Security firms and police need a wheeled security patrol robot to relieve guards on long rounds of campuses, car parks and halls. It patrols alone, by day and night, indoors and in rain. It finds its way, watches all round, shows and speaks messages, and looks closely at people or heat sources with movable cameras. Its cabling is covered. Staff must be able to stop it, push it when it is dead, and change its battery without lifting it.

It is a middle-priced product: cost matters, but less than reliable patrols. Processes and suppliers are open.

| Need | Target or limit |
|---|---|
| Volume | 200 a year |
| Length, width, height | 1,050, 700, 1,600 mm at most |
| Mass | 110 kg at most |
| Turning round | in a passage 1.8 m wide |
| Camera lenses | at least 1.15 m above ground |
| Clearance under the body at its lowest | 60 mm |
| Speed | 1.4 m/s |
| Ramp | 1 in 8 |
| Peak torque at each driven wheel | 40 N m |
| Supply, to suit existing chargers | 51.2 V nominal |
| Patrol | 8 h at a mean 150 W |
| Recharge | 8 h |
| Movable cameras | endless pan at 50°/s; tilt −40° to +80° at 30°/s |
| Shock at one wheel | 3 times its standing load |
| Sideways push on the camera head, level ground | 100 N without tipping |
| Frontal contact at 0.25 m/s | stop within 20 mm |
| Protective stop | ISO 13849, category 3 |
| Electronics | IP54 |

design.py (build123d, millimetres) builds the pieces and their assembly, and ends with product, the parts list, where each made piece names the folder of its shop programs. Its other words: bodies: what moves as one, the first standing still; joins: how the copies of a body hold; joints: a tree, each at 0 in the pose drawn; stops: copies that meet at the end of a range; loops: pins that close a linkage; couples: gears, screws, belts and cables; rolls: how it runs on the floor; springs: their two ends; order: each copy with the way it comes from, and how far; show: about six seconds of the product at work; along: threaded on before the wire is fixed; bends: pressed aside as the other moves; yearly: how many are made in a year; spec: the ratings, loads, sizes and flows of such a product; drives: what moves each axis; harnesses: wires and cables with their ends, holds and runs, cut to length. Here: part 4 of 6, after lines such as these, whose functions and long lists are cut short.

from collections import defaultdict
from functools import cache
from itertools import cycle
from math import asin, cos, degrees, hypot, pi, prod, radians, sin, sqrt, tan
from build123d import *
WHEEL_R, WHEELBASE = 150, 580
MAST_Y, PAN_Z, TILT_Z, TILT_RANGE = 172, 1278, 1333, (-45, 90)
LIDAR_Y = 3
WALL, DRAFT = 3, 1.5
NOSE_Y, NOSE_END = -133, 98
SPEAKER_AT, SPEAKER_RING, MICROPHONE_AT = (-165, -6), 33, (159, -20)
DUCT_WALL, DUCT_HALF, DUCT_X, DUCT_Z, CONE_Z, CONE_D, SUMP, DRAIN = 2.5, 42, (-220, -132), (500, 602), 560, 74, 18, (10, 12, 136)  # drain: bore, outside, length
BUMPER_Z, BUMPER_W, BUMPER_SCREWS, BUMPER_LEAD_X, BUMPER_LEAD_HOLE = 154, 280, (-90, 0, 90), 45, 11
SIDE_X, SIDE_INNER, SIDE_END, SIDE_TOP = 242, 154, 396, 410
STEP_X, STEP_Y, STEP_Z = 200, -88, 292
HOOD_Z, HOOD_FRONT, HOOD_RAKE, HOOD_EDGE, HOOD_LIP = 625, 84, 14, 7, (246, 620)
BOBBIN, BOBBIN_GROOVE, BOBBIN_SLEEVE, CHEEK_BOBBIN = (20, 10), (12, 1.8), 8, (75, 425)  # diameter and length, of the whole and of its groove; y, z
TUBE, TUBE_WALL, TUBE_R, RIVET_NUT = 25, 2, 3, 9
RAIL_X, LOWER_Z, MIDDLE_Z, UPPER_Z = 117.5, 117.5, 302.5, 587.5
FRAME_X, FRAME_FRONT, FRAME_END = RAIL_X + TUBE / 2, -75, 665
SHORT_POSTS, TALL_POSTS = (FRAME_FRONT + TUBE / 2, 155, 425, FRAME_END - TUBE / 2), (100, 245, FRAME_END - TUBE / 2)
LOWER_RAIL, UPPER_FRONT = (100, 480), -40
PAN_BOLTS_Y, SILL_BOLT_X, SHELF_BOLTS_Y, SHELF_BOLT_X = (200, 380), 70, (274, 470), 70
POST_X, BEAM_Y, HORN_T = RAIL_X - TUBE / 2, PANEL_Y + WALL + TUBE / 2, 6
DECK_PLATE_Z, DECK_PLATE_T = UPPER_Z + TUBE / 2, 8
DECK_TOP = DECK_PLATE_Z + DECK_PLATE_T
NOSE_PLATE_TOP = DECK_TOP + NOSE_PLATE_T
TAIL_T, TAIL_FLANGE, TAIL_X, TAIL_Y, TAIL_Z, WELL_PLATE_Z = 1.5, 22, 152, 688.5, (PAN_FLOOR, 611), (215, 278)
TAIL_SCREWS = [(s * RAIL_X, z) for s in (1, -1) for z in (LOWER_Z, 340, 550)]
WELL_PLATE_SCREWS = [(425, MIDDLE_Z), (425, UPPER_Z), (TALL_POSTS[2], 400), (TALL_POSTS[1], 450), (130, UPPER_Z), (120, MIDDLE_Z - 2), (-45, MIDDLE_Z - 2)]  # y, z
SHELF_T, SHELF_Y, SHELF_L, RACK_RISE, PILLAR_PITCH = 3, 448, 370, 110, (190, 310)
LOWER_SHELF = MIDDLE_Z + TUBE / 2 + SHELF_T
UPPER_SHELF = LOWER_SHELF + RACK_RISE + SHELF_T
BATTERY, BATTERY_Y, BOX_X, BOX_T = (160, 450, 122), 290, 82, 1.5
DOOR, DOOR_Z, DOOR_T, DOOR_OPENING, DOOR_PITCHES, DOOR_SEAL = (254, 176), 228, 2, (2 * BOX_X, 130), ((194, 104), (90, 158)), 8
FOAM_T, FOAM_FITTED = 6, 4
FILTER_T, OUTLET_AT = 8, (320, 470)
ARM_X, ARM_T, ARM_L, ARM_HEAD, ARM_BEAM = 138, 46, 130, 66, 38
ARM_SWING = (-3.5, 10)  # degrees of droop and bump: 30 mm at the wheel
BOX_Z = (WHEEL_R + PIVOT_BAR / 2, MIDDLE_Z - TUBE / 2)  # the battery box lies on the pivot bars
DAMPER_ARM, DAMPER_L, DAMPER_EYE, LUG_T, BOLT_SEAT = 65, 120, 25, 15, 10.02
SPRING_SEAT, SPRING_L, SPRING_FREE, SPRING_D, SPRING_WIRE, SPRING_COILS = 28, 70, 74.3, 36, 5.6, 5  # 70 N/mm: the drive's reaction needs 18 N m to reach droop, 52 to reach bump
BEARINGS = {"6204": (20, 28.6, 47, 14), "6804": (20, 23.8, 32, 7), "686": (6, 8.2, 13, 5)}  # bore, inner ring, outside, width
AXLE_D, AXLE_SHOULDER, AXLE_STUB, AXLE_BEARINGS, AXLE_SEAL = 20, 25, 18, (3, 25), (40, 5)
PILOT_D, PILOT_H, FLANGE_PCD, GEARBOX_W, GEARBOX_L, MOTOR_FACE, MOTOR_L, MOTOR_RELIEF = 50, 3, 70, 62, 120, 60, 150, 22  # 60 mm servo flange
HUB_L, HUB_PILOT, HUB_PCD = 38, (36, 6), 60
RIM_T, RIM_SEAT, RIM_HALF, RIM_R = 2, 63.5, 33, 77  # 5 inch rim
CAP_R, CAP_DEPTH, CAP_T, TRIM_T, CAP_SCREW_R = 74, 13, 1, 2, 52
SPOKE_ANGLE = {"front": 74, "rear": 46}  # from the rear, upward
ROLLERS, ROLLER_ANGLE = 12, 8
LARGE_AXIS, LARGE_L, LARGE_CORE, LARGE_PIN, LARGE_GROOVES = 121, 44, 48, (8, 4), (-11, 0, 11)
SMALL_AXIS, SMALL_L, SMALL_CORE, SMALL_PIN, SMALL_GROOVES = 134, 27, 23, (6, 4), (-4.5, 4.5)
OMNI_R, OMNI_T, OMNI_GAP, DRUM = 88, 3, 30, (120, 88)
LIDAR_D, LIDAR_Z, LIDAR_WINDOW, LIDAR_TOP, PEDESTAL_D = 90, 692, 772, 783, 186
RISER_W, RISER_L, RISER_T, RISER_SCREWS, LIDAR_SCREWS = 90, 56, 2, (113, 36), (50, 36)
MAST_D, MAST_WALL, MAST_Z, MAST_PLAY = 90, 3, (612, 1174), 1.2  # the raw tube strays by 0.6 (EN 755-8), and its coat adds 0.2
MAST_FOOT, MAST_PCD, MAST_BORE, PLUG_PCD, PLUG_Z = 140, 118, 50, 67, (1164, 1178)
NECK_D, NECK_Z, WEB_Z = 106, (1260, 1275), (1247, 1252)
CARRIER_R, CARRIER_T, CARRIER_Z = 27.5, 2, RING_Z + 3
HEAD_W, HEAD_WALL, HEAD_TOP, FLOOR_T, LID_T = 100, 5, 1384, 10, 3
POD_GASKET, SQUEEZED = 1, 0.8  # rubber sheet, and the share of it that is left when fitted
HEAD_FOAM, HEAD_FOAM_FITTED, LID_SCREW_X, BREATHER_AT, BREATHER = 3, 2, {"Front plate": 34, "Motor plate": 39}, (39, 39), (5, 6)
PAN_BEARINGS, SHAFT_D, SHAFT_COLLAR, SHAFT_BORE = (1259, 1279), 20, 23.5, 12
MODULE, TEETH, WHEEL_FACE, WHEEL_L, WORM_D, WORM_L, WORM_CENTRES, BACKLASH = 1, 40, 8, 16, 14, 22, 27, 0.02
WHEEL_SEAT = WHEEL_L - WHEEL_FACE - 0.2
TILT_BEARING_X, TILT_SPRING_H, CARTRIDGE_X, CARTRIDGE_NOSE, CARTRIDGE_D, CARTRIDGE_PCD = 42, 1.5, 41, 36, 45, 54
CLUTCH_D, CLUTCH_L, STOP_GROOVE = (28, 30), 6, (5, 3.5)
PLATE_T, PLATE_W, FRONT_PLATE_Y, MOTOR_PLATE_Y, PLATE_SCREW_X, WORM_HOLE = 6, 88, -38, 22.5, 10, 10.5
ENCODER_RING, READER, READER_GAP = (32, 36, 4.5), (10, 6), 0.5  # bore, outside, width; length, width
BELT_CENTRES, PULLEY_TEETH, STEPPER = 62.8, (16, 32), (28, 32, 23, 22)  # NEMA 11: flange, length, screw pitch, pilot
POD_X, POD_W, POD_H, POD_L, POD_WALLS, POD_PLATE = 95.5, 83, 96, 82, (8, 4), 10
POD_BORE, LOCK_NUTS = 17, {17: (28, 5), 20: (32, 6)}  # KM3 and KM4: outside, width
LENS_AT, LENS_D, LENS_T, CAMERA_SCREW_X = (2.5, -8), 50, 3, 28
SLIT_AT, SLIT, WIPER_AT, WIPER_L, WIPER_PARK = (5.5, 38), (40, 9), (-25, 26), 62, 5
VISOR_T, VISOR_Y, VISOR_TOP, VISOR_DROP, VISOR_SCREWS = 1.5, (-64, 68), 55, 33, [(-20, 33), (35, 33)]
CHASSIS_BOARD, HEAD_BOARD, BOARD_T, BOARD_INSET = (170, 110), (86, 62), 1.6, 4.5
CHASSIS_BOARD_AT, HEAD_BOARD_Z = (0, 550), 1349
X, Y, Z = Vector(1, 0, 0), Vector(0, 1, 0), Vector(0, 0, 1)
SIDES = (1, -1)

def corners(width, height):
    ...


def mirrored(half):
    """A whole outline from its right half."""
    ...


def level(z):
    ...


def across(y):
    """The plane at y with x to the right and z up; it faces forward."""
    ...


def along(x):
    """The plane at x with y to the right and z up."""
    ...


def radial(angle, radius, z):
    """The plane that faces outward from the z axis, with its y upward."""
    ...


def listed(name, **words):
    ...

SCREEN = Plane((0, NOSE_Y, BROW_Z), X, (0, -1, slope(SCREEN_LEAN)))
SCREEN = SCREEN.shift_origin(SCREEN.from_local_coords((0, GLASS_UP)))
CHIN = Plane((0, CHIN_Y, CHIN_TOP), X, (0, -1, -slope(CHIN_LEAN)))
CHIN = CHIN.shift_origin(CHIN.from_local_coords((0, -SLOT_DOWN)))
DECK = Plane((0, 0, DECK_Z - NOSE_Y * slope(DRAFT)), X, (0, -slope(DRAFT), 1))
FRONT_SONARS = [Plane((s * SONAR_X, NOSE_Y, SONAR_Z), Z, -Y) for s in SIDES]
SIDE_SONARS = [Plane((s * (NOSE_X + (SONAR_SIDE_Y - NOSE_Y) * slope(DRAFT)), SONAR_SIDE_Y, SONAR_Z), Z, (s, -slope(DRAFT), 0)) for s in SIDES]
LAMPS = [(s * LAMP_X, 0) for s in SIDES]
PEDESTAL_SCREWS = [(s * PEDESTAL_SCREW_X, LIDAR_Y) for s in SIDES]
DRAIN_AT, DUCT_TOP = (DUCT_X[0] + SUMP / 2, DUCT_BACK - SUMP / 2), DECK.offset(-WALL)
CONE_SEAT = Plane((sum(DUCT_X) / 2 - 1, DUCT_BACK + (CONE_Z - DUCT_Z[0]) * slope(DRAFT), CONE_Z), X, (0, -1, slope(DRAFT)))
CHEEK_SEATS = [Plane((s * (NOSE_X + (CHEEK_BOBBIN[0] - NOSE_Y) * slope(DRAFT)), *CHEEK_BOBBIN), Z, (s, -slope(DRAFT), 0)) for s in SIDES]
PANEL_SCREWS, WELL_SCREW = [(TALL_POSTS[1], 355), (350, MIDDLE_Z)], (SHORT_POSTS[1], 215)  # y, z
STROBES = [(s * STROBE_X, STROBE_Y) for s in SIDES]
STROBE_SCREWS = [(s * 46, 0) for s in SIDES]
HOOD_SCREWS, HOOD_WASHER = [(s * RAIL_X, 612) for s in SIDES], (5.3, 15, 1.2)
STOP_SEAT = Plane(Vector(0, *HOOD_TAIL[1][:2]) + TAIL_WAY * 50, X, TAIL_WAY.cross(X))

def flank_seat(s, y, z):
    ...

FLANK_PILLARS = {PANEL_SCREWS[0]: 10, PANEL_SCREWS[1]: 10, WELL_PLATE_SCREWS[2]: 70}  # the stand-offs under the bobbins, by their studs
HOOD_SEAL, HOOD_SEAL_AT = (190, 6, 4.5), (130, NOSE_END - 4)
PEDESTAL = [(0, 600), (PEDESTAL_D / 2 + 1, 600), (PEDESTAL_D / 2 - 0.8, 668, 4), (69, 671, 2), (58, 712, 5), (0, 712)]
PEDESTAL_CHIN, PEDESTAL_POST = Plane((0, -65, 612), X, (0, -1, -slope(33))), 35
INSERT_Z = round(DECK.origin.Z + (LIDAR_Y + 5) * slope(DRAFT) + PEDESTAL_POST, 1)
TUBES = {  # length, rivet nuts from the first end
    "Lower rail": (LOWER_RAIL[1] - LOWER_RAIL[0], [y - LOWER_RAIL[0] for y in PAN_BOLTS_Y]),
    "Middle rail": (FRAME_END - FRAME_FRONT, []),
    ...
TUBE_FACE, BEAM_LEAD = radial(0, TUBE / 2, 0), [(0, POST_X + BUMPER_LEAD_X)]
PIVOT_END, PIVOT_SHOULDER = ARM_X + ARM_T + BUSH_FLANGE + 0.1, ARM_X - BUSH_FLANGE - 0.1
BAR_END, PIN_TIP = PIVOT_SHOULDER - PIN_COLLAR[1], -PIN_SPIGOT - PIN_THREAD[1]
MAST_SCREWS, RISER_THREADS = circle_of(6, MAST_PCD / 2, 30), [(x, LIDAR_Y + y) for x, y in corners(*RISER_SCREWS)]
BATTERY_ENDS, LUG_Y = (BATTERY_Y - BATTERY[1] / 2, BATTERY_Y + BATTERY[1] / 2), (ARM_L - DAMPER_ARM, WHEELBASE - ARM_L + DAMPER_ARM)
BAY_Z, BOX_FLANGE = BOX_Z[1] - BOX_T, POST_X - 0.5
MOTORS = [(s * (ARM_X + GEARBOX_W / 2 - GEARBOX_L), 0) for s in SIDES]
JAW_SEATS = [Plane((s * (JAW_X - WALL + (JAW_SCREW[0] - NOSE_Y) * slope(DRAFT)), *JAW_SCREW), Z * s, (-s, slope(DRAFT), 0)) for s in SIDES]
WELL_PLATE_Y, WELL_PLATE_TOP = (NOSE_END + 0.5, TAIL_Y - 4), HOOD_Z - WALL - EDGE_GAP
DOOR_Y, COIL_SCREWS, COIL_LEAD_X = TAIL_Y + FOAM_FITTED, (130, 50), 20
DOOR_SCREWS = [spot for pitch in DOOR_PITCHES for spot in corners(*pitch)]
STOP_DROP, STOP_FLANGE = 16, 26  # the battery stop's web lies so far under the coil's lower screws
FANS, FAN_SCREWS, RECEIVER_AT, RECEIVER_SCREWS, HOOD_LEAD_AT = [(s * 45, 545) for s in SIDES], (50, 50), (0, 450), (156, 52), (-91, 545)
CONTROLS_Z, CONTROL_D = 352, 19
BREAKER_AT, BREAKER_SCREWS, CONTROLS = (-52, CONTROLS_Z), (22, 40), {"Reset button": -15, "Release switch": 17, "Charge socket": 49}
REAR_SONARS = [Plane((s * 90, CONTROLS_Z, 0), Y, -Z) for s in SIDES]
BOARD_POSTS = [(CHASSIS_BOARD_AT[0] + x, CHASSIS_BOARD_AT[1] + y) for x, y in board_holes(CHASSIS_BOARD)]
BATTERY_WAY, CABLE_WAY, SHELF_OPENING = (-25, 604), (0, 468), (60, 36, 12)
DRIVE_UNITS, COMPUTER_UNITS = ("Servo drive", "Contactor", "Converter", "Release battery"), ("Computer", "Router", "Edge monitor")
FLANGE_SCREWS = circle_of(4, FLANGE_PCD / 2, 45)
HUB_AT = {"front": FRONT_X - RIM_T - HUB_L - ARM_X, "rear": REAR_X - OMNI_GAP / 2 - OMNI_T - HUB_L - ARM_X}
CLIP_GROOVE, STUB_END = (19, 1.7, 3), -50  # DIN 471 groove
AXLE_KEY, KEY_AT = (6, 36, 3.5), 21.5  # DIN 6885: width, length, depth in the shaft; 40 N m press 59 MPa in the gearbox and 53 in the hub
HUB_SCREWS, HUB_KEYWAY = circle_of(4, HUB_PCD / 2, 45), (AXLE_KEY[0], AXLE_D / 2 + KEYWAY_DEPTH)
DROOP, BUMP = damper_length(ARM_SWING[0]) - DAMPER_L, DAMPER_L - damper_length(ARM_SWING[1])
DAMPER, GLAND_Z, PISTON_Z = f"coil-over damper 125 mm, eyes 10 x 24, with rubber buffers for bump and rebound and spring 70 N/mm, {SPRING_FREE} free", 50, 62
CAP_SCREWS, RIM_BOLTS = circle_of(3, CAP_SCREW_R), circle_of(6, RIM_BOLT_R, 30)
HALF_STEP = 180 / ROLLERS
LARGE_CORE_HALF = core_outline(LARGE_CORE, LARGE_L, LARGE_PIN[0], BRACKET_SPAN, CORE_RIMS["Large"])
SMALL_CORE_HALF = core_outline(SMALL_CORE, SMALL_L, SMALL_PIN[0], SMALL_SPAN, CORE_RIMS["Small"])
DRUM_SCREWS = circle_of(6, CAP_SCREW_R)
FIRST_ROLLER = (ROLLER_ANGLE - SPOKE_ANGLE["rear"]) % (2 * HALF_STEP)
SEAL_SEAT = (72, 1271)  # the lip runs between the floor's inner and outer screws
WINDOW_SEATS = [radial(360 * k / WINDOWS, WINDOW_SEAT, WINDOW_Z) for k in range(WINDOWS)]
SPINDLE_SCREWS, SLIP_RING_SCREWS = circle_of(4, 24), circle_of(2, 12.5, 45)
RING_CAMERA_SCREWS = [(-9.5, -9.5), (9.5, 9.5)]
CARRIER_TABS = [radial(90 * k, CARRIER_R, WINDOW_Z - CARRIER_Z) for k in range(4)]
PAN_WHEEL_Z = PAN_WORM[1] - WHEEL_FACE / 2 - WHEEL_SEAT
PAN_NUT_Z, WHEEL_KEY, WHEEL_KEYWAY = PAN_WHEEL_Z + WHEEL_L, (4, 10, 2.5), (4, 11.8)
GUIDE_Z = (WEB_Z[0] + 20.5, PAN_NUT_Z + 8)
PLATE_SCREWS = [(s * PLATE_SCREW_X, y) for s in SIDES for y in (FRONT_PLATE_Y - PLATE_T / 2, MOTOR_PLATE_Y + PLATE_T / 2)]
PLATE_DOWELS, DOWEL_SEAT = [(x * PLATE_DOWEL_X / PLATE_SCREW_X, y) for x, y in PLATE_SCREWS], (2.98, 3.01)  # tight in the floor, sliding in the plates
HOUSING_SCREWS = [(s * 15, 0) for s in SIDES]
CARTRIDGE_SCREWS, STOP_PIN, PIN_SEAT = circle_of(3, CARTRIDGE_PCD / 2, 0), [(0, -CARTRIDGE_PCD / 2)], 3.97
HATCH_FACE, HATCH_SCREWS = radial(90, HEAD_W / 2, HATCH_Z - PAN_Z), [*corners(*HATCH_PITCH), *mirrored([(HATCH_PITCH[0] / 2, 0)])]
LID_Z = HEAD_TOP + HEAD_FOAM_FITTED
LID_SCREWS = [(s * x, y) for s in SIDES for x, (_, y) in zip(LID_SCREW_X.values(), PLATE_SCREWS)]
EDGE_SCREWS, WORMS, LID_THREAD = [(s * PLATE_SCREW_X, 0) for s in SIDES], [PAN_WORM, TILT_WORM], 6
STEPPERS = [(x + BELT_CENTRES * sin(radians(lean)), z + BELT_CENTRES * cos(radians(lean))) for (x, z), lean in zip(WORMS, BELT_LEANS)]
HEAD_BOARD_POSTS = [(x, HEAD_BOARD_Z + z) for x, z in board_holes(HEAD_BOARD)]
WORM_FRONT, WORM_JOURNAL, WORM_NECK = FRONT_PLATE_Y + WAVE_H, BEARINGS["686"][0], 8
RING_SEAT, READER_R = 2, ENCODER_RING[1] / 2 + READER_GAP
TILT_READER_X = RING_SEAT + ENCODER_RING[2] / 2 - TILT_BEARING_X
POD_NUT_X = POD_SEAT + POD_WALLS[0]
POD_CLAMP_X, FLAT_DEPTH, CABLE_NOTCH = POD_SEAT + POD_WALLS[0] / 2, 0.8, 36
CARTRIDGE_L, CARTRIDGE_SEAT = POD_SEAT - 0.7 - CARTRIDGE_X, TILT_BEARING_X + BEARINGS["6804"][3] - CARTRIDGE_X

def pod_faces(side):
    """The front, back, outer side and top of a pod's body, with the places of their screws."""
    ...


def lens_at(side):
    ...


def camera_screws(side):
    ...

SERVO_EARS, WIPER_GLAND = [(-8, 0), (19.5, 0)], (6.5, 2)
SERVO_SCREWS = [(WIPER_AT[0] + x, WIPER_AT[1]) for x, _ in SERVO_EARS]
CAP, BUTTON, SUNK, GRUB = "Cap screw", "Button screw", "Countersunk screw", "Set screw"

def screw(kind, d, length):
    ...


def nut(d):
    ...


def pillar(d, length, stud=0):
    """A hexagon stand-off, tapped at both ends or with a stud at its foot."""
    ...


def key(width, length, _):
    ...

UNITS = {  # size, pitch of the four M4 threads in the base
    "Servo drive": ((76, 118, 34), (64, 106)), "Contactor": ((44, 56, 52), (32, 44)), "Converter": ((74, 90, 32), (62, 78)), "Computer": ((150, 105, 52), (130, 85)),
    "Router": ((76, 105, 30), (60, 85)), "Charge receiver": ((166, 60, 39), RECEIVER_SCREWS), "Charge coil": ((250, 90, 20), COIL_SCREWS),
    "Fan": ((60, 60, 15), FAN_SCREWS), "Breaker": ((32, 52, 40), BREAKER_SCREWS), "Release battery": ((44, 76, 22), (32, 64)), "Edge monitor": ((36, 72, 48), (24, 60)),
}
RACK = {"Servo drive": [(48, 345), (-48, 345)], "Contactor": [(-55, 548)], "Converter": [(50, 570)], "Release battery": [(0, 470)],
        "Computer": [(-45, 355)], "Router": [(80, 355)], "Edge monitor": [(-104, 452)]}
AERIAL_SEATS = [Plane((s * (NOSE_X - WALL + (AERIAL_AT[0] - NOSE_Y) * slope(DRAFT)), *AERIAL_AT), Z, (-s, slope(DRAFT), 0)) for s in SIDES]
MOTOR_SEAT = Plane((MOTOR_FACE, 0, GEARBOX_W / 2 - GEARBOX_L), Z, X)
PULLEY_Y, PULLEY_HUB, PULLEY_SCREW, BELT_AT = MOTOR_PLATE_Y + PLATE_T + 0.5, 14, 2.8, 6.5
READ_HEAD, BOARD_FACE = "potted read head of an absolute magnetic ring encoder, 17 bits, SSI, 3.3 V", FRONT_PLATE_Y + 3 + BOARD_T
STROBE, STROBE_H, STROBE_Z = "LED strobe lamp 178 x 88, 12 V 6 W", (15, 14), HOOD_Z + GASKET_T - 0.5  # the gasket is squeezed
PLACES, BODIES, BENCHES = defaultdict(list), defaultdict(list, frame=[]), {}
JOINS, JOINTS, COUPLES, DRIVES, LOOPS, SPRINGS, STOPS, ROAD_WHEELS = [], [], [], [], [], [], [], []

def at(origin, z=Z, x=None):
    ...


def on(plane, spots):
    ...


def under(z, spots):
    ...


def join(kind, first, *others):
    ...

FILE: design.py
class Bench:
    """A sub-assembly. Its pieces are placed in its own frame, and belong to one body unless another is named."""

    def __init__(self, name, home=Location(), body="frame"):
        self.name, self.home, self.body, self.steps = name, home, body, []

    def way(self, direction):
        return (self.home * Pos(direction)).position - self.home.position

    def place(self, piece, place, body=None):
        PLACES[piece].append(self.home * place)
        BODIES[body or self.body].append(name := f"{piece}-{len(PLACES[piece])}")
        BENCHES[name] = self
        return name

    def step(self, names, way=Z, travel=40, **more):
        self.steps.append({"put": list(names), "from": self.way(way), "travel": travel, **more} if self.steps else {"put": list(names)})
        return names

    def fit_all(self, piece, places, way=None, travel=40, body=None, **joins):
        """Copies that come from one side: along their own z unless a way is given."""
        names = self.step([self.place(piece, place, body) for place in places], way or Plane(places[0]).z_dir, travel)
        for kind, other in joins.items():
            join(kind, other, *names)
        return names

    def fit(self, piece, place=Location(), way=None, travel=40, body=None, **joins):
        return self.fit_all(piece, [place], way, travel, body, **joins)[0]

    def screws(self, kind, d, length, places, body=None):
        return self.fit_all(screw(kind, d, length), places, travel=length + 2, body=body)

    def by_way_of(self, *moves):
        """Gives the last step a path of several moves, from its place outward."""
        self.steps[-1] = {"put": self.steps[-1]["put"], "path": list(moves)}

    def reached_from(self, *sides, travel=None):
        """The copies of the last step are brought in sideways, one by one, before they go home."""
        last = self.steps.pop()
        self.steps += [{"put": [name], "path": [last["from"] * (travel or last["travel"]), side]} for name, side in zip(last["put"], cycle(sides))]

    def unit(self, parts, way=Z, travel=40):
        return self.step([self.place(*part) for part in parts], way, travel)

    def bearing(self, kind, place, way, inner_body=None, outer_body=None, travel=50):
        """Gives the inner and the outer ring of a ball bearing."""
        for part in ("inner", "outer"):
            listed(f"Bearing {kind} {part}", bought=f"BEARING {kind}")
        return self.unit([(f"Bearing {kind} inner", place, inner_body), (f"Bearing {kind} outer", place, outer_body)], way, travel)

    def take(self, other, way=Z, travel=100):
        first = not self.steps
        self.steps += [{"group": other.name, "steps": other.steps}, {"put": ["@" + other.name], **({} if first else {"from": self.way(way), "travel": travel})}]

    def joint(self, name, parent, body, spot=(0, 0, 0), axis=Z, kind="hinge", **more):
        JOINTS.append({"name": name, "type": kind, "on": parent, "moves": body, "at": (self.home * Pos(spot)).position, "axis": self.way(axis), **more})


PIVOTS = {"front": (ARM_L, -1), "rear": (WHEELBASE - ARM_L, 1)}  # y of the pivot bar, and the way to the axle
SIDE_NAMES = {1: "left", -1: "right"}


def weld_frame():
    """MAG fillet welds, in a jig."""
    frame = Bench("frame")
    sills = [frame.fit("Sill tube", at((-FRAME_X, y, LOWER_Z), X, -Z), Z) for y in SHORT_POSTS[::3]]
    middle, upper, short = {}, {}, {}
    for s in SIDES:
        x = s * RAIL_X
        lower = frame.fit("Lower rail", at((x, LOWER_RAIL[0], LOWER_Z), Y, -Z), Z)
        short[s] = [frame.fit("Short post", at((x, y, LOWER_Z + TUBE / 2), Z, X * -s), weld=foot) for y, foot in zip(SHORT_POSTS, (sills[0], lower, lower, sills[1]))]
        middle[s] = frame.fit("Middle rail", at((x, FRAME_FRONT, MIDDLE_Z), Y, -Z), Z)
        join("weld", middle[s], *short[s])
        for y, way in PIVOTS.values():
            seat = at((s * (ARM_X - DAMPER_EYE), y + way * DAMPER_ARM, WHEEL_R + DAMPER_L), X * -s, Y * -s)
            frame.fit("Lug nut", seat * Pos(0, 0, LUG_T), weld=frame.fit("Damper lug", seat, weld=middle[s]))
        tall = frame.fit_all("Tall post", [at((x, y, MIDDLE_Z + TUBE / 2), Z, X * -s) for y in TALL_POSTS], weld=middle[s])
        upper[s] = frame.fit("Upper rail", at((x, UPPER_FRONT, UPPER_Z), Y, -Z), Z)
        join("weld", upper[s], *tall)
        for piece, spot, tube in (("Long stud", PANEL_SCREWS[0], tall[1]), ("Long stud", PANEL_SCREWS[1], middle[s]), ("Well stud", WELL_SCREW, short[s][1]),
                                  *zip(cycle(["Short stud"]), WELL_PLATE_SCREWS, (middle[s], upper[s], tall[2], tall[1], upper[s], middle[s], middle[s]))):
            frame.fit(piece, at((s * FRAME_X, *spot), X * s), weld=tube)
        for (_, z), post in zip(TAIL_SCREWS, (sills[1], tall[2], tall[2])):
            frame.fit("Short stud", at((x, FRAME_END, z), Y), weld=post)
        frame.fit("Short stud", at((x, HOOD_SCREWS[0][1], DECK_PLATE_Z)), weld=upper[s])
    bars = [frame.fit("Pivot bar", at((0, y, WHEEL_R), X), Y * way) for y, way in PIVOTS.values()]
    for k, bar in enumerate(bars, 1):
        join("weld", bar, *(short[s][k] for s in SIDES))
    join("weld", box := frame.fit("Battery box", Pos(0, 0, BOX_Z[0]), travel=450), *bars)
    for piece, rails, z, places, face in (("Cross tube", middle, MIDDLE_Z, (*SHORT_POSTS[:2], SHORT_POSTS[3]), -Z), ("Shelf tube", middle, MIDDLE_Z, SHELF_BOLTS_Y, Z),
                                          ("Cross tube", upper, UPPER_Z, TALL_POSTS[1:], -Z)):
        for y in places:
            join("weld", frame.fit(piece, at((-POST_X, y, z), X, face), Z), *rails.values(), *[box] * (rails is middle and y > BATTERY_ENDS[0]))
    end = frame.fit("Box end", across(BATTERY_ENDS[0]).location, weld=box)
    join("weld", floor := frame.fit("Motor floor", Pos(0, 0, BAY_Z), -Y, 150), end, box, "Cross tube-1")
    for s, (x, _) in zip(SIDES, MOTORS):
        join("weld", frame.fit("Side ledge", at((0, 0, BAY_Z + BOX_T * (s < 0)), Z * s, X * s), X * s), middle[s], floor)
        frame.fit("Frame comb", Pos(x, SHORT_POSTS[1], MIDDLE_Z + TUBE / 2), weld="Cross tube-2")
    for seat in JAW_SEATS:
        frame.fit("Clinch nut", seat.offset(BOX_T).location, travel=20, press=frame.fit("Jaw bracket", seat.location, -Y, weld="Cross tube-1"))
    horns = [frame.fit("Bumper horn", at((s * POST_X, 0, BUMPER_Z), X * -s), weld=short[s][0]) for s in SIDES]
    join("weld", frame.fit("Bumper beam", at((-POST_X, BEAM_Y, BUMPER_Z), X, -Y), -Y), *horns)
    join("weld", frame.fit("Deck plate", Pos(0, 0, DECK_PLATE_Z)), *upper.values(), "Cross tube-4")
    for piece, (_, places) in TUBES.items():
        for k, tube in enumerate(PLACES[piece] if places else [], 1):
            frame.fit_all("Rivet nut", [tube * spot for spot in on(TUBE_FACE, [(0, z) for z in places])], travel=20, crimp=f"{piece}-{k}")
    return frame


def axle_frame(end, s, turn=0):
    """z outward along the axle from the arm's inner face, x toward the rear and then turned upward."""
    return at((s * ARM_X, WHEELBASE * (end == "rear"), WHEEL_R), X * s, Y.rotate(Axis.X, turn))


def hang_corner(robot, end, s):
    """A swing arm with its axle and damper, and in front its gear motor."""
    corner, (pivot_y, way) = f"{SIDE_NAMES[s]} {end}", PIVOTS[end]
    wheel, rotor, swing, damper, rod = (f"{corner} {part}" for part in ("wheel", "rotor", "arm", "damper", "damper rod"))
    arm = Bench(swing, axle_frame(end, s, 180 * (end == "rear")), swing)
    spin = arm.home.inverse() * axle_frame(end, s, SPOKE_ANGLE[end])
    body = arm.fit("Swing arm")
    for place in (at((ARM_L, 0, ARM_T)), at((ARM_L, 0, 0), -Z)):
        arm.fit("Pivot bush", place, press=body)
    press = Bench(f"{corner} axle", arm.home, wheel)
    shaft = press.fit(f"{end.title()} axle", spin)
    join("press", shaft, press.bearing("6204", Pos(0, 0, AXLE_BEARINGS[1]), -Z, outer_body=swing, travel=95)[0])
    press.fit("Axle spacer", Pos(0, 0, AXLE_BEARINGS[0] + BEARINGS["6204"][3]), -Z, 80)
    join("press", shaft, press.bearing("6204", Pos(0, 0, AXLE_BEARINGS[0]), -Z, outer_body=swing, travel=75)[0])
    press.fit("Circlip", Pos(0, 0, CLIP_GROOVE[2] - 1.2), -Z, 60, snap=shaft)
    if end == "front":
        press.fit(key(*AXLE_KEY), spin * radial(0, AXLE_STUB / 2 - AXLE_KEY[2], STUB_END + KEY_AT).location, press=shaft)
    arm.take(press, -Z, 130)
    arm.fit("Axle seal", Pos(0, 0, ARM_T - AXLE_SEAL[1]), travel=90, press=body)
    if end == "front":
        seat = arm.home.inverse() * Pos(s * (ARM_X + MOTOR_SEAT.origin.Z), 0, WHEEL_R + MOTOR_FACE)
        _, output, sleeve = arm.unit([("Gearbox", Rot(0, 0, 90 * s)), ("Gearbox output", spin, wheel), ("Gearbox input", seat, rotor)], -Z, 60)
        arm.joint(rotor, swing, rotor, seat.position, Y * s)
        COUPLES.append({"follows": rotor, "drive": wheel, "ratio": 20 * s, "between": [sleeve, output], "unit": True})
    else:
        arm.fit("Bearing cover", way=-Z)
    arm.screws(CAP, 5, 55, on(level(ARM_T), FLANGE_SCREWS))
    arm.fit(key(*AXLE_KEY), spin * radial(0, AXLE_D / 2 - AXLE_KEY[2], HUB_AT[end] + KEY_AT).location, body=wheel, press=shaft)

    eye = Vector(s * (ARM_X - DAMPER_EYE / 2), pivot_y + way * DAMPER_ARM, WHEEL_R)
    strut = at(eye, Z, Y)
    *ends, spring = robot.unit([("Damper body", strut, damper), ("Damper rod", strut, rod), ("Damper spring", strut * Pos(0, 0, SPRING_SEAT), damper)], X * s, 60)
    robot.fit("Damper bolt", at(eye + X * s * DAMPER_EYE / 2 + Z * DAMPER_L, X * s), travel=60)
    robot.fit("Pivot pin", at((s * BAR_END, pivot_y, WHEEL_R), X * s), travel=60)
    robot.take(arm, X * s, 55)
    robot.fit("End washer", at((s * PIVOT_END, pivot_y, WHEEL_R), X * s))
    robot.screws(BUTTON, 8, 16, [at((s * (PIVOT_END + 3), pivot_y, WHEEL_R), X * s)])
    robot.fit("Damper bolt", at(eye - X * s * DAMPER_EYE / 2, X * -s), travel=60, body=swing)
    if end == "front":
        arm.steps = robot.steps
        motor = arm.unit([("Drive motor", seat), ("Drive rotor", seat, rotor)], Y * s)
        arm.by_way_of(Z * 150, Y * -200)
        arm.screws(CAP, 5, 16, on(Plane(seat).offset(8), FLANGE_SCREWS))
        arm.reached_from(Y * -200, travel=170)
        DRIVES.append({"joint": wheel, "by": motor, "rated": 23, "peak": 40, "speed": 612, "brake": True})  # 1.27 N m x 20 x 0.92; 1.6 m/s

    robot.joint(swing, "frame", swing, (s * (ARM_X + ARM_T / 2), pivot_y, WHEEL_R), X * way, range=ARM_SWING)
    robot.joint(wheel, swing, wheel, (arm.home * Pos(0, 0, ARM_T / 2)).position, X)
    robot.joint(damper, "frame", damper, eye + Z * DAMPER_L, X)
    robot.joint(rod, damper, rod, eye + Z * PISTON_Z, Z, "slide", range=(-DROOP, BUMP))
    LOOPS.append({"between": [rod, swing], "at": eye, "axis": X})
    STOPS.extend({"joint": swing, "at": angle, "between": ends} for angle in ARM_SWING)
    SPRINGS.append({"copy": spring, "from": [damper, eye + Z * (SPRING_SEAT + SPRING_L)], "to": [rod, eye + Z * SPRING_SEAT]})


def thread_roller(bench, size, number, seat, hub):
    """Puts a roller with its two bushes on its pin, and gives its tread."""
    name = f"{bench.body} {size.lower()} roller {number}"
    roller = Bench(name, bench.home * at(seat.origin, seat.x_dir, seat.z_dir), name)
    core = roller.fit(f"{size} core")
    join("overmould", tread := roller.fit(f"{size} tread", travel=50), core)
    for s in SIDES:
        roller.fit(f"{size} bush", at(Z * s * hub, Z * s), travel=20, press=core)
    bench.take(roller, seat.x_dir, 45)
    bench.joint(name, bench.body, name, seat.origin, seat.x_dir)
    return tread


def roller_half_ring(wheel, first):
    """Each small roller is riveted into a fork of two brackets; forks and large pins are pressed together in turn. Gives its treads, brackets and large pins."""
    half, treads, brackets, pins = Bench(f"{wheel.name} half {first}", wheel.home, wheel.body), [], [], []
    for k in range(first, first + ROLLERS // 2):
        middle = FIRST_ROLLER + 2 * HALF_STEP * k
        small, large = radial(middle - HALF_STEP, SMALL_AXIS, 0), radial(middle, LARGE_AXIS, 0)
        fork = Bench(f"{wheel.name} fork {k + 1}", wheel.home, wheel.body)
        rivet = fork.fit("Small pin", at(small.origin, small.x_dir, small.z_dir))
        treads.append(thread_roller(fork, "Small", k + 1, small, SMALL_CORE_HALF[1][1]))
        brackets += [fork.fit("Roller bracket", at((0, 0, 0), small.x_dir * s, small.z_dir), travel=30) for s in SIDES[::-1]]
        join("stake", rivet, *brackets[-2:])
        half.take(fork, radial(middle - 2 * HALF_STEP, 0, 0).x_dir, 15)
        pins.append(half.fit("Large pin", at(large.origin, large.x_dir, large.z_dir), press=brackets[-1]))
        treads.append(thread_roller(half, "Large", k + 1, large, LARGE_CORE_HALF[1][1]))
    wheel.take(half, radial(FIRST_ROLLER + 2 * HALF_STEP * (first - 1), 0, 0).x_dir, 40)
    return treads, brackets, pins


def mount_wheel(robot, end, s):
    name = f"{SIDE_NAMES[s]} {end} wheel"
    hub = Bench(name, axle_frame(end, s, SPOKE_ANGLE[end]) * Pos(0, 0, HUB_AT[end] + HUB_L), name)
    hub.steps = robot.steps
    hub.fit("Wheel hub", Pos(0, 0, -HUB_L))
    hub.fit("End washer", Pos(0, 0, HUB_PILOT[1]))
    hub.screws(CAP, 8, 20, [Pos(0, 0, HUB_PILOT[1] + 3)])
    if end == "front":
        wheel, web, face = Bench(name, hub.home * Pos(0, 0, RIM_T), name), 2 * RIM_T, RIM_HALF + 2 * RIM_T
        treads = [wheel.fit("Tyre")]
        for way in (Z, -Z):
            wheel.fit("Rim half", at((0, 0, 0), way), travel=60, press=treads[0])
        wheel.screws(CAP, 6, 16, on(level(RIM_T), RIM_BOLTS))
        wheel.fit_all(nut(6), under(-RIM_T, RIM_BOLTS))
        wheel.fit_all(pillar(4, RIM_HALF + CAP_DEPTH - CAP_T, 10), on(level(RIM_T), CAP_SCREWS))
        wheel.fit_all(nut(4), under(-RIM_T, CAP_SCREWS))
    else:
        wheel, web, face = Bench(name, hub.home * Pos(0, 0, OMNI_T + OMNI_GAP / 2), name), OMNI_T, OMNI_GAP + 2 * OMNI_T
        outside = OMNI_GAP / 2 + OMNI_T
        treads, brackets, pins = (a + b for a, b in zip(roller_half_ring(wheel, 0), roller_half_ring(wheel, ROLLERS // 2)))
        for pin, bracket in zip(pins, brackets[2::2] + brackets[:1]):
            join("press", bracket, pin)
        plates = [wheel.fit("Inner omni plate", Pos(0, 0, -outside), -Z)]
        wheel.fit("Omni drum", Pos(0, 0, -OMNI_GAP / 2), travel=60)
        plates.append(wheel.fit("Outer omni plate", Pos(0, 0, OMNI_GAP / 2)))
        for bracket in brackets:
            join("stake", bracket, *plates)
        wheel.screws(BUTTON, 4, 10, under(-outside, DRUM_SCREWS))
        wheel.screws(BUTTON, 4, 10, on(level(outside), DRUM_SCREWS[1::2]))
        wheel.fit_all(pillar(4, CAP_DEPTH - CAP_T, 10), on(level(outside), CAP_SCREWS))
    hub.take(wheel, travel=80)
    hub.screws(CAP, 8, 16, on(level(web), HUB_SCREWS))
    hub.fit("Wheel cap", at((0, 0, face + CAP_DEPTH), -Z), Z)
    hub.fit("Cap spokes", Pos(0, 0, face + CAP_DEPTH))
    hub.screws(BUTTON, 4, 10, on(level(face + CAP_DEPTH + TRIM_T), CAP_SCREWS))
    ROAD_WHEELS.append([name, *treads])


def screw_down(bench, name, place, sheet):
    bench.fit(name, place)
    bench.screws(BUTTON, 4, 10 if sheet > 2 else 8, [place * spot for spot in under(-sheet, corners(*UNITS[name][1]))])


def build_door():
    door = Bench("door", at((0, DOOR_Y, DOOR_Z), Y, -X))
    sheet = door.fit("Battery door")
    door.fit("Door gasket", Pos(0, 0, -(FOAM_T + FOAM_FITTED) / 2), -Z, glue=sheet)
    door.fit_all("Door spacer", under(0, DOOR_SCREWS), glue=sheet)
    door.fit("Tail grommet", at((COIL_LEAD_X, 0, 0), -Z), press=sheet)
    door.fit("Charge coil", Pos(0, 0, DOOR_T))
    upper, lower = corners(*COIL_SCREWS)[::2], corners(*COIL_SCREWS)[1::2]
    door.screws(BUTTON, 4, 8, under(0, upper))
    web = door.home.inverse() * Pos(0, 0, DOOR_Z - COIL_SCREWS[1] / 2 - STOP_DROP)
    stop = door.fit("Battery stop", web, -Z)
    door.screws(BUTTON, 4, 10, under(-DOOR_T, lower))
    door.fit("Battery pad", web * at((0, BATTERY_ENDS[1] + FOAM_FITTED, STOP_DROP), -Y), glue=stop)
    return door


def build_rack():
    rack = Bench("rack")
    pillars = [(x, SHELF_Y + y) for x, y in corners(*PILLAR_PITCH)]
    for plate, top, units, way in (("Drive shelf", LOWER_SHELF, DRIVE_UNITS, BATTERY_WAY), ("Computer shelf", UPPER_SHELF, COMPUTER_UNITS, CABLE_WAY)):
        tier = Bench(plate.lower())
        sheet = tier.fit(plate, Pos(0, 0, top - SHELF_T))
        tier.fit("Shelf grommet", Pos(*way, top), press=sheet)
        for name in units:
            for spot in RACK[name]:
                screw_down(tier, name, Pos(*spot, top), SHELF_T)
        if top == LOWER_SHELF:
            tier.fit_all(pillar(5, RACK_RISE), on(level(top), pillars))
            tier.screws(BUTTON, 5, 12, under(top - SHELF_T, pillars))
        else:
            tier.fit_all(pillar(3, 12), on(level(top), BOARD_POSTS))
            tier.screws(BUTTON, 3, 8, under(top - SHELF_T, BOARD_POSTS))
            tier.fit("Chassis board", Pos(*CHASSIS_BOARD_AT, top + 12))
            tier.screws(BUTTON, 3, 6, on(level(top + 12 + BOARD_T), BOARD_POSTS))
        rack.take(tier)
    rack.screws(BUTTON, 5, 12, on(level(UPPER_SHELF), pillars))
    return rack


def build_tail():
    tail = Bench("tail", across(TAIL_Y).location)
    cover = tail.fit("Tail cover")
    tail.fit_all("Clinch nut", on(Plane((0, DOOR_Z, TAIL_T)), DOOR_SCREWS), press=cover)
    tail.fit("Tail grommet", Pos(*HOOD_LEAD_AT, TAIL_T), press=cover)
    for name, x in CONTROLS.items():
        tail.fit(name, at((x, CONTROLS_Z, 0), -Z))
        tail.fit("Panel nut", Pos(x, CONTROLS_Z, TAIL_T))
    tail.fit_all("Sonar", [seat.location for seat in REAR_SONARS], glue=cover)
    for spot in FANS:
        outside = Plane((*spot, 0), X, -Z)
        tail.fit("Fan", Pos(*spot, TAIL_T))
        tail.fit("Air filter", outside.location)
        tail.screws(BUTTON, 4, 16, on(outside.offset(FILTER_T), corners(*FAN_SCREWS)))
    for name, spot in (("Breaker", BREAKER_AT), ("Charge receiver", RECEIVER_AT)):
        screw_down(tail, name, Pos(*spot, TAIL_T), TAIL_T)
    tail.fit("Tail seal", at((0, TAIL_Z[1], TAIL_T / 2), X, -Z), Y, glue=cover)
    return tail


def build_well_plate(s):
    wall, outside = Bench(f"{SIDE_NAMES[s]} well plate"), Plane((s * (TAIL_X + TAIL_T), *OUTLET_AT), Y, X * s)
    plate = wall.fit("Well plate", along(s * TAIL_X - TAIL_T * (s < 0)).location)
    wall.fit("Air filter", outside.location)
    wall.screws(BUTTON, 4, 16, on(outside.offset(FILTER_T), corners(*FAN_SCREWS)))
    wall.fit_all(nut(4), on(-outside.offset(-TAIL_T), corners(*FAN_SCREWS)))
    wall.fit("Well seal", at((s * (TAIL_X + TAIL_T / 2), sum(WELL_PLATE_Y) / 2, WELL_PLATE_TOP), -Y), Z, glue=plate)
    return wall


def fit_bobbin(bench, seat, length):
    bench.unit([("Bobbin", seat.location), ("Bobbin sleeve", seat.location)], seat.z_dir)
    bench.screws(BUTTON, 5, length, [seat.offset(BOBBIN[1]).location])


def close_side(robot, s):
    """Under the hood's flank, stand-offs with bobbins hold the panels in place of screws."""
    robot.take(build_well_plate(s), X * s, 100)
    robot.screws(BUTTON, 5, 10, [at((s * (TAIL_X + TAIL_T), *spot), X * s) for spot in WELL_PLATE_SCREWS if spot not in FLANK_PILLARS])
    robot.fit(f"{SIDE_NAMES[s].title()} side panel", way=X * s, travel=130)
    robot.screws(BUTTON, 5, 12, [at((s * STEP_X, *WELL_SCREW), X * s)])
    for spot, length in FLANK_PILLARS.items():
        seat = Plane((s * (SIDE_X - 5 if spot in PANEL_SCREWS else TAIL_X + TAIL_T), *spot), Y, X * s)
        robot.fit(pillar(5, length, 10), seat.location)
        fit_bobbin(robot, seat.offset(length), 16)

def build_nose():
    """Screen, lamps and probes are bonded in with polyurethane sealant."""
    nose = Bench("nose")
    shell = nose.fit("Nose shell")
    nose.fit("Display", SCREEN.location, glue=shell)
    nose.by_way_of(SCREEN.z_dir * -8, Y * 220)
    nose.fit("Display cover", SCREEN.location, glue=shell)
    nose.fit_all("Lamp", on(CHIN, LAMPS), -CHIN.z_dir, glue=shell)
    nose.fit("Lamp bezel", CHIN.location, glue=shell)
    for seat in FRONT_SONARS + SIDE_SONARS:
        nose.fit("Sonar", seat.location, glue=shell)
    horn = Bench("speaker")
    duct = horn.fit("Speaker duct")
    horn.fit("Speaker", CONE_SEAT.location, Y, glue=duct)
    nose.take(horn)
    nose.by_way_of(Z * -5, Y * 160)
    join("glue", shell, duct, nose.fit("Drain pipe", at((*DRAIN_AT, DUCT_Z[0]), -Z), travel=DRAIN[2] + 5, glue=duct))
    for seat in CHEEK_SEATS:
        fit_bobbin(nose, seat, 20)
        nose.fit(nut(5), (-seat.offset(-WALL)).location)
    nose.fit("Microphone", DECK.location * Pos(*MICROPHONE_AT), glue=shell)
    for seat in AERIAL_SEATS:
        nose.fit("Aerial", seat.location, glue=shell)
    nose.fit_all("Nose bulkhead", [at((0, NOSE_END - WALL * (s < 0), 0), Y * -s, X * s) for s in SIDES], Y, glue=shell)
    nose.fit_all("Hood seal", on(DECK, mirrored([HOOD_SEAL_AT])), glue=shell)
    nose.fit("Pedestal gasket", DECK.location * Pos(0, LIDAR_Y), glue=shell)
    nose.fit_all("Deck pad", on(level(NOSE_PLATE_TOP), PEDESTAL_SCREWS), -Z, glue=shell)
    nose.fit("Tail grommet", Pos(0, LIDAR_Y, NOSE_PLATE_TOP), press=nose.fit("Nose plate", Pos(0, 0, DECK_TOP), -Z))
    mount_lidar(nose)
    return nose


def mount_lidar(nose):
    scanner = Bench("lidar", Pos(0, LIDAR_Y))
    _, lid = scanner.unit([("Lidar", Pos(0, 0, LIDAR_Z)), ("Lidar lid", Pos(0, 0, LIDAR_WINDOW))])
    scanner.fit("Lidar riser", at((0, 0, LIDAR_Z), -Z))
    scanner.screws(BUTTON, 4, 8, under(LIDAR_Z - RISER_T, corners(*LIDAR_SCREWS)))
    nose.take(scanner, Z, 40)
    nose.screws(CAP, 5, 6, on(level(NOSE_PLATE_TOP + RISER_T), RISER_THREADS))
    cover = Bench("pedestal")
    pedestal = cover.fit("Lidar pedestal", Pos(0, LIDAR_Y))
    cover.fit("Lidar seal", Pos(0, LIDAR_Y, PEDESTAL[-1][1] - WALL), -Z, 100, glue=pedestal)
    cover.fit("Pedestal chin", Pos(0, LIDAR_Y) * PEDESTAL_CHIN.offset(-WALL).location, glue=pedestal)
    cover.fit_all("Insert", under(INSERT_Z, PEDESTAL_SCREWS), press=pedestal)  # knurled, and melted in
    cover.fit_all(pillar(5, PEDESTAL_POST, 8), under(INSERT_Z, PEDESTAL_SCREWS))
    nose.take(cover, Z, 180)
    nose.screws(SUNK, 5, 20, under(DECK_TOP, PEDESTAL_SCREWS))
    nose.fit("Lidar cap", Pos(0, LIDAR_Y, LIDAR_TOP), glue=lid)


def build_hood():
    hood = Bench("hood")
    shell = hood.fit("Hood")
    for s in SIDES:
        hood.fit_all("Flank fork", [flank_seat(s, *spot).location for spot in (CHEEK_BOBBIN, *FLANK_PILLARS)], X * -s, glue=shell)
    for (x, y), lens in zip(STROBES, ("Red lens", "Blue lens")):
        hood.fit("Strobe gasket", Pos(x, y, HOOD_Z))
        hood.unit([("Strobe base", Pos(x, y, STROBE_Z)), (lens, Pos(x, y, STROBE_Z + STROBE_H[0]))])
        hood.screws(BUTTON, 5, 12, under(HOOD_Z - WALL, [(x + u, y) for u, _ in STROBE_SCREWS]))
    hood.fit("Stop button", STOP_SEAT.location)
    hood.fit("Stop contacts", STOP_SEAT.location, -STOP_SEAT.z_dir)
    return hood


MAST = Pos(0, MAST_Y)


def weld_mast():
    """TIG fillet welds."""
    mast = Bench("mast", MAST)
    tube = mast.fit("Mast tube", Pos(0, 0, MAST_Z[0]))
    mast.fit("Mast foot", Pos(0, 0, DECK_TOP), -Z, weld=tube)
    mast.fit("Mast plug", Pos(0, 0, PLUG_Z[0]), weld=tube)
    return mast


def build_ring_cameras():
    cameras = Bench("ring cameras", MAST * Pos(0, 0, CARRIER_Z) * Rot(0, 0, 45))
    cameras.fit("Camera carrier")
    for tab in CARRIER_TABS:
        cameras.fit("Ring camera", tab.location)
        cameras.screws(CAP, 2, 10, on(tab.offset(8), RING_CAMERA_SCREWS))
    return cameras


def clutched_wheel(name, place, body):
    """A hand that twists the head slips the wheel on its hub at three times the drive's peak. The encoder ring sits on the hub, so the angle stays true."""
    wheel = Bench(name, MAST * place, body)
    hub = wheel.fit("Gear hub")
    wheel.fit("Encoder ring", Pos(0, 0, RING_SEAT), -Z, glue=hub)
    clutch = wheel.fit("Tolerance ring", Pos(0, 0, WHEEL_SEAT + WHEEL_FACE - CLUTCH_L), press=hub)
    return wheel, wheel.fit("Worm wheel", Pos(0, 0, WHEEL_SEAT), press=clutch)


def hang_pod(head, s, pin):
    side, kind = SIDE_NAMES[s], "Thermal" if s > 0 else "Zoom"
    pod = Bench(f"{side} pod", MAST * at((s * POD_X, 0, TILT_Z), -Y), "pods")
    pod.steps = head.steps
    front, back, outer, top = pod_faces(s)
    body, gap = pod.fit(f"{side.title()} pod", way=X * s), POD_GASKET * SQUEEZED
    STOPS.extend({"joint": "tilt", "at": angle, "between": [body, pin]} for angle in TILT_RANGE)
    pod.fit_all(screw(GRUB, 4, 8), on(top[0].offset(POD_BORE / 2 - FLAT_DEPTH + 8 - POD_H / 2), top[1]), travel=50)
    pod.fit("Pod nut", at((s * (POD_NUT_X - POD_X), 0, 0), X * s))
    pod.by_way_of(X * s * 8, Y * 70)
    for end in SIDES:
        pod.fit("Pod gasket", at((0, 0, end * (POD_L + POD_GASKET) / 2 - s * POD_GASKET / 2), Z * s, X * s), Z * end)
    face = Bench(f"{side} face", pod.home * front[0].offset(gap).location, "pods")
    plate = face.fit(f"{kind} face")
    face.fit(f"{kind} window", Pos(*lens_at(s), POD_PLATE - LENS_T), glue=plate)
    face.fit(f"{kind} camera", Pos(*lens_at(s)), -Z)
    face.screws(CAP, 3, 6, under(-2, camera_screws(s)))
    if kind == "Zoom":
        face.fit("Pod lamp", Pos(*SLIT_AT), -Z, glue=plate)
        face.fit("Wiper seal", Pos(*WIPER_AT, WIPER_GLAND[1] / 2), -Z)
        servo = face.unit([("Wiper servo", Pos(*WIPER_AT)), ("Wiper shaft", Pos(*WIPER_AT), "wiper")], -Z)
        face.screws(CAP, 2, 6, under(-2, SERVO_SCREWS))
        parked = Pos(*WIPER_AT, POD_PLATE) * Rot(0, 0, -WIPER_PARK)
        arm, _ = face.unit([("Wiper arm", parked, "wiper"), ("Wiper blade", parked, "wiper")])
        join("press", arm, servo[1])  # on splines
        face.joint("wiper", "pods", "wiper", (*WIPER_AT, 0), range=(0, 75))
        DRIVES.append({"joint": "wiper", "by": servo, "rated": 0.08, "peak": 0.2, "speed": 240})
    pod.take(face, Z, 70)
    pod.fit("Pod back", back[0].offset(gap).location)
    for plane, spots in (front, back):
        pod.screws(CAP, 3, 12, on(plane.offset(gap + POD_PLATE - 4), spots))
    pod.fit(f"{side.title()} visor", at((0, VISOR_TOP, 0), -Y, -X), Y)
    pod.screws(BUTTON, 3, 6, on(outer[0].offset(VISOR_T), outer[1]))


def hang_tilt_shaft(head):
    """Shaft, wheel and bearings are pressed together on the bench. Held by its left end, the unit goes in through the left bore,
    over the worm and down into mesh, and the cartridges close on it; it comes out the same way. Gives the wheel."""
    place, width = at((0, 0, TILT_Z), X, Z), BEARINGS["6804"][3]
    cross = Bench("tilt shaft", MAST * place, "pods")
    shaft = cross.fit("Tilt shaft")
    cross.fit(key(*WHEEL_KEY), radial(0, SHAFT_D / 2 - WHEEL_KEY[2], 7 - TILT_BEARING_X).location, press=shaft)
    bench, wheel = clutched_wheel("tilt wheel", place * Pos(0, 0, -TILT_BEARING_X), "pods")
    cross.take(bench, -Z, 50)
    for z, way in ((-TILT_BEARING_X - width, -Z), (TILT_BEARING_X - TILT_SPRING_H, Z)):
        join("press", shaft, cross.bearing("6804", Pos(0, 0, z), way, outer_body="head")[0])
    head.take(cross)
    head.by_way_of(Z * 5, X * 70, Z * -5, X * 60)
    for s, angle in ((-1, 180), (1, 0)):
        seat = radial(angle, CARTRIDGE_X, TILT_Z)
        bench = Bench(f"cartridge {angle}", MAST * seat.location, "head")
        cartridge = bench.fit("Tilt cartridge")
        bench.fit("Tilt seal", Pos(0, 0, CARTRIDGE_L - 4), press=cartridge)
        if s > 0:
            bench.fit("Tilt spring", Pos(0, 0, CARTRIDGE_SEAT - TILT_SPRING_H), -Z, press=cartridge)
        head.take(bench, seat.z_dir, 30)
        head.screws(SUNK, 3, 8, on(seat.offset(CARTRIDGE_L), CARTRIDGE_SCREWS))
    return wheel


def fit_pulley(head, piece, spot, out, flat, body):
    """Its set screw points along out, and meets the shaft at the radius flat."""
    x, z = spot
    name = head.fit(piece, at((x, PULLEY_Y, z), Y, out), body=body)
    head.screws(GRUB, 3, 4, [at(Vector(x, PULLEY_Y + PULLEY_SCREW, z) + out * (flat + 4), out)], body)
    return name


def build_head():
    """The pan wheel stands still on the spindle, and its worm walks round it; the tilt wheel turns with the pods.

    With lid and hatch off, belts are tensioned or changed and the steppers lift out; shaft and pods stay.
    """
    head = Bench("head", MAST, "head")
    floor = head.fit("Head floor", Pos(0, 0, PAN_Z))
    head.fit("Breather", at((*BREATHER_AT, PAN_Z + FLOOR_T), -Z), Z, press=floor)
    join("press", floor, head.bearing("6804", Pos(0, 0, PAN_BEARINGS[1]), -Z, "frame")[1])
    head.fit("Pan spacer", Pos(0, 0, PAN_BEARINGS[0] + 7), -Z)
    head.fit("Pan sleeve", Pos(0, 0, PAN_BEARINGS[0] + 7), -Z, body="frame")
    join("press", floor, head.bearing("6804", Pos(0, 0, PAN_BEARINGS[0]), -Z, "frame")[1])
    clocked = Rot(0, 0, 180)
    post = head.fit("Pan spindle", clocked, -Z, 70, "frame")
    head.fit("Pan reader", Pos(0, -READER_R - READER[1] / 2, PAN_Z + FLOOR_T), glue=floor)
    head.fit("Wheel spacer", Pos(0, 0, PAN_BEARINGS[1] + 7), body="frame")
    head.fit(key(*WHEEL_KEY), clocked * radial(0, SHAFT_D / 2 - WHEEL_KEY[2], PAN_WHEEL_Z + 7).location, body="frame", press=post)
    bench, pan_wheel = clutched_wheel("pan wheel", clocked * Pos(0, 0, PAN_WHEEL_Z), "frame")
    head.take(bench, Z, 30)
    head.fit("Pan nut", Pos(0, 0, PAN_NUT_Z), body="frame")
    capsule = Bench("slip ring", MAST, "head")
    _, rotor = capsule.unit([("Slip ring", Pos(0, 0, WEB_Z[0]), "frame"), ("Slip ring rotor", Pos(0, 0, WEB_Z[0]))])
    capsule.fit("Wire guide", Pos(0, 0, GUIDE_Z[0]), press=rotor)
    head.take(capsule, -Z, 80)
    head.screws(CAP, 3, 6, under(WEB_Z[0] - 2, SLIP_RING_SCREWS), "frame")

    back, front, worms, spindles = Bench("motor plate", MAST, "head"), Bench("front plate", MAST, "head"), {}, {}
    motor_plate = back.fit("Motor plate", across(MOTOR_PLATE_Y + PLATE_T).location)
    front.fit("Front plate", across(FRONT_PLATE_Y).location)
    for axis, (x, z), toward in zip(("pan", "tilt"), WORMS, (-X, Z)):
        press = spindles[axis] = Bench(f"{axis} worm", MAST, f"{axis} worm")
        worms[axis] = press.fit("Worm", at((x, 0, z), Y, toward))
        for y, way in ((WORM_FRONT, -Y), (MOTOR_PLATE_Y, Y)):
            inner, outer = press.bearing("686", at((x, y, z), way), way, outer_body="head")
            join("press", worms[axis], inner)
        join("glue", motor_plate, outer)  # retaining compound: this bearing locates the worm both ways
        front.fit("Wave spring", at((x, WORM_FRONT - BEARINGS["686"][3], z), -Y), Y)
        front.fit("Spring plunger", at(Vector(x, FRONT_PLATE_Y - PLATE_T / 2, z) - toward * BEARINGS["686"][2] / 2, -toward))
    front.fit_all("Board spacer", [at((x, FRONT_PLATE_Y, z), Y) for x, z in HEAD_BOARD_POSTS])
    card = front.fit("Head board", at((0, BOARD_FACE - BOARD_T, HEAD_BOARD_Z), Y, -X))
    front.fit("Tilt reader", at((TILT_READER_X, BOARD_FACE, TILT_Z), Y, Z), solder=card)
    front.screws(BUTTON, 3, 10, [at((x, BOARD_FACE, z), Y) for x, z in HEAD_BOARD_POSTS])
    back.take(spindles["pan"], -Y, 30)
    head.take(back)
    head.by_way_of(X * 4, Z * 40)  # the pan worm enters its wheel's throat from the side
    head.take(spindles["tilt"], -Y, 90)
    head.take(front, -Y, 30)
    head.fit_all("Dowel", on(level(PAN_Z), PLATE_DOWELS), -Z, 20, press=floor)
    head.screws(SUNK, 3, 16, under(PAN_Z, PLATE_SCREWS))
    driven = {axis: fit_pulley(head, "Worm pulley", spot, X * s, WORM_JOURNAL / 2, f"{axis} worm") for axis, spot, s in zip(worms, WORMS, SIDES)}

    box, pins = head.fit("Head housing", Pos(0, 0, PAN_Z), travel=120), []
    for angle in (0, 180):
        head.screws(SUNK, 3, 10, on(radial(angle, HEAD_W / 2, PAN_Z + FLOOR_T / 2), HOUSING_SCREWS))
        pins += head.fit_all("Stop pin", on(radial(angle, HEAD_W / 2 - HEAD_WALL, TILT_Z), STOP_PIN), press=box)
    tilt_wheel = hang_tilt_shaft(head)
    for axis, (x, z), (u, top), wheel, speed, rated in zip(worms, WORMS, STEPPERS, (pan_wheel, tilt_wheel), (60, 40), (1.2, 1.4)):
        worm, rotor = f"{axis} worm", f"{axis} rotor"
        motor = head.unit([("Stepper", at((u, MOTOR_PLATE_Y, top), Y)), ("Stepper shaft", at((u, MOTOR_PLATE_Y, top), Y, Z), rotor)], -Y)
        head.by_way_of(Y * -2.5, Z * 50)
        head.screws(CAP, 2.5, 10, on(Plane((u, MOTOR_PLATE_Y + PLATE_T, top), X, Y), corners(STEPPER[2], STEPPER[2])))
        pulleys = [fit_pulley(head, "Motor pulley", (u, top), Z, 2, rotor), driven[axis]]
        belt = head.place("Belt", at((x, PULLEY_Y + BELT_AT, z), Y, Vector(u - x, 0, top - z).cross(Y)))
        head.steps.append({"put": [belt], "in_place": "wound"})  # an endless belt, wound over the flanges through the hatch with its stepper slid down
        head.joint(worm, "head", worm, (x, 0, z), Y)
        head.joint(rotor, "head", rotor, (u, MOTOR_PLATE_Y, top), Y)
        COUPLES.extend([{"follows": worm, "drive": axis, "ratio": TEETH, "between": [worms[axis], wheel]}, {"follows": rotor, "drive": worm, "between": pulleys, "belt": belt}])
        # 2 x 40 x 0.42 times the stepper's 0.06 N m from rest, or its 0.035 to 0.042 at full speed; weight, seals and speeding up ask 0.4 N m.
        DRIVES.append({"joint": axis, "by": motor, "rated": rated, "peak": 2, "speed": speed})
    for s, pin in zip(SIDES, pins):
        hang_pod(head, s, pin)
    hatch = Plane(Pos(0, 0, PAN_Z) * HATCH_FACE.location)
    head.fit("Hatch gasket", hatch.offset(-HEAD_FOAM_FITTED).location, glue=box)
    head.fit("Head hatch", hatch.location)
    head.screws(BUTTON, 3, 8, on(hatch.offset(LID_T), HATCH_SCREWS))
    head.fit("Lid gasket", Pos(0, 0, HEAD_TOP), glue=box)
    head.fit("Head lid", Pos(0, 0, LID_Z))
    head.screws(SUNK, 3, 8, on(level(LID_Z + LID_T), LID_SCREWS))

    neck = Bench("camera ring", MAST)
    housing = neck.fit("Camera ring")
    for seat in WINDOW_SEATS:
        neck.fit("Ring window", seat.location, glue=housing)
    neck.fit("Pan seal", Pos(0, 0, SEAL_SEAT[1]), press=housing)
    head.take(neck, -Z, 50)
    head.screws(CAP, 4, 10, under(WEB_Z[0], SPINDLE_SCREWS), "frame")
    head.joint("pan", "frame", "head", (0, 0, PAN_Z))
    head.joint("tilt", "head", "pods", (0, 0, TILT_Z), -X, range=TILT_RANGE)
    return head
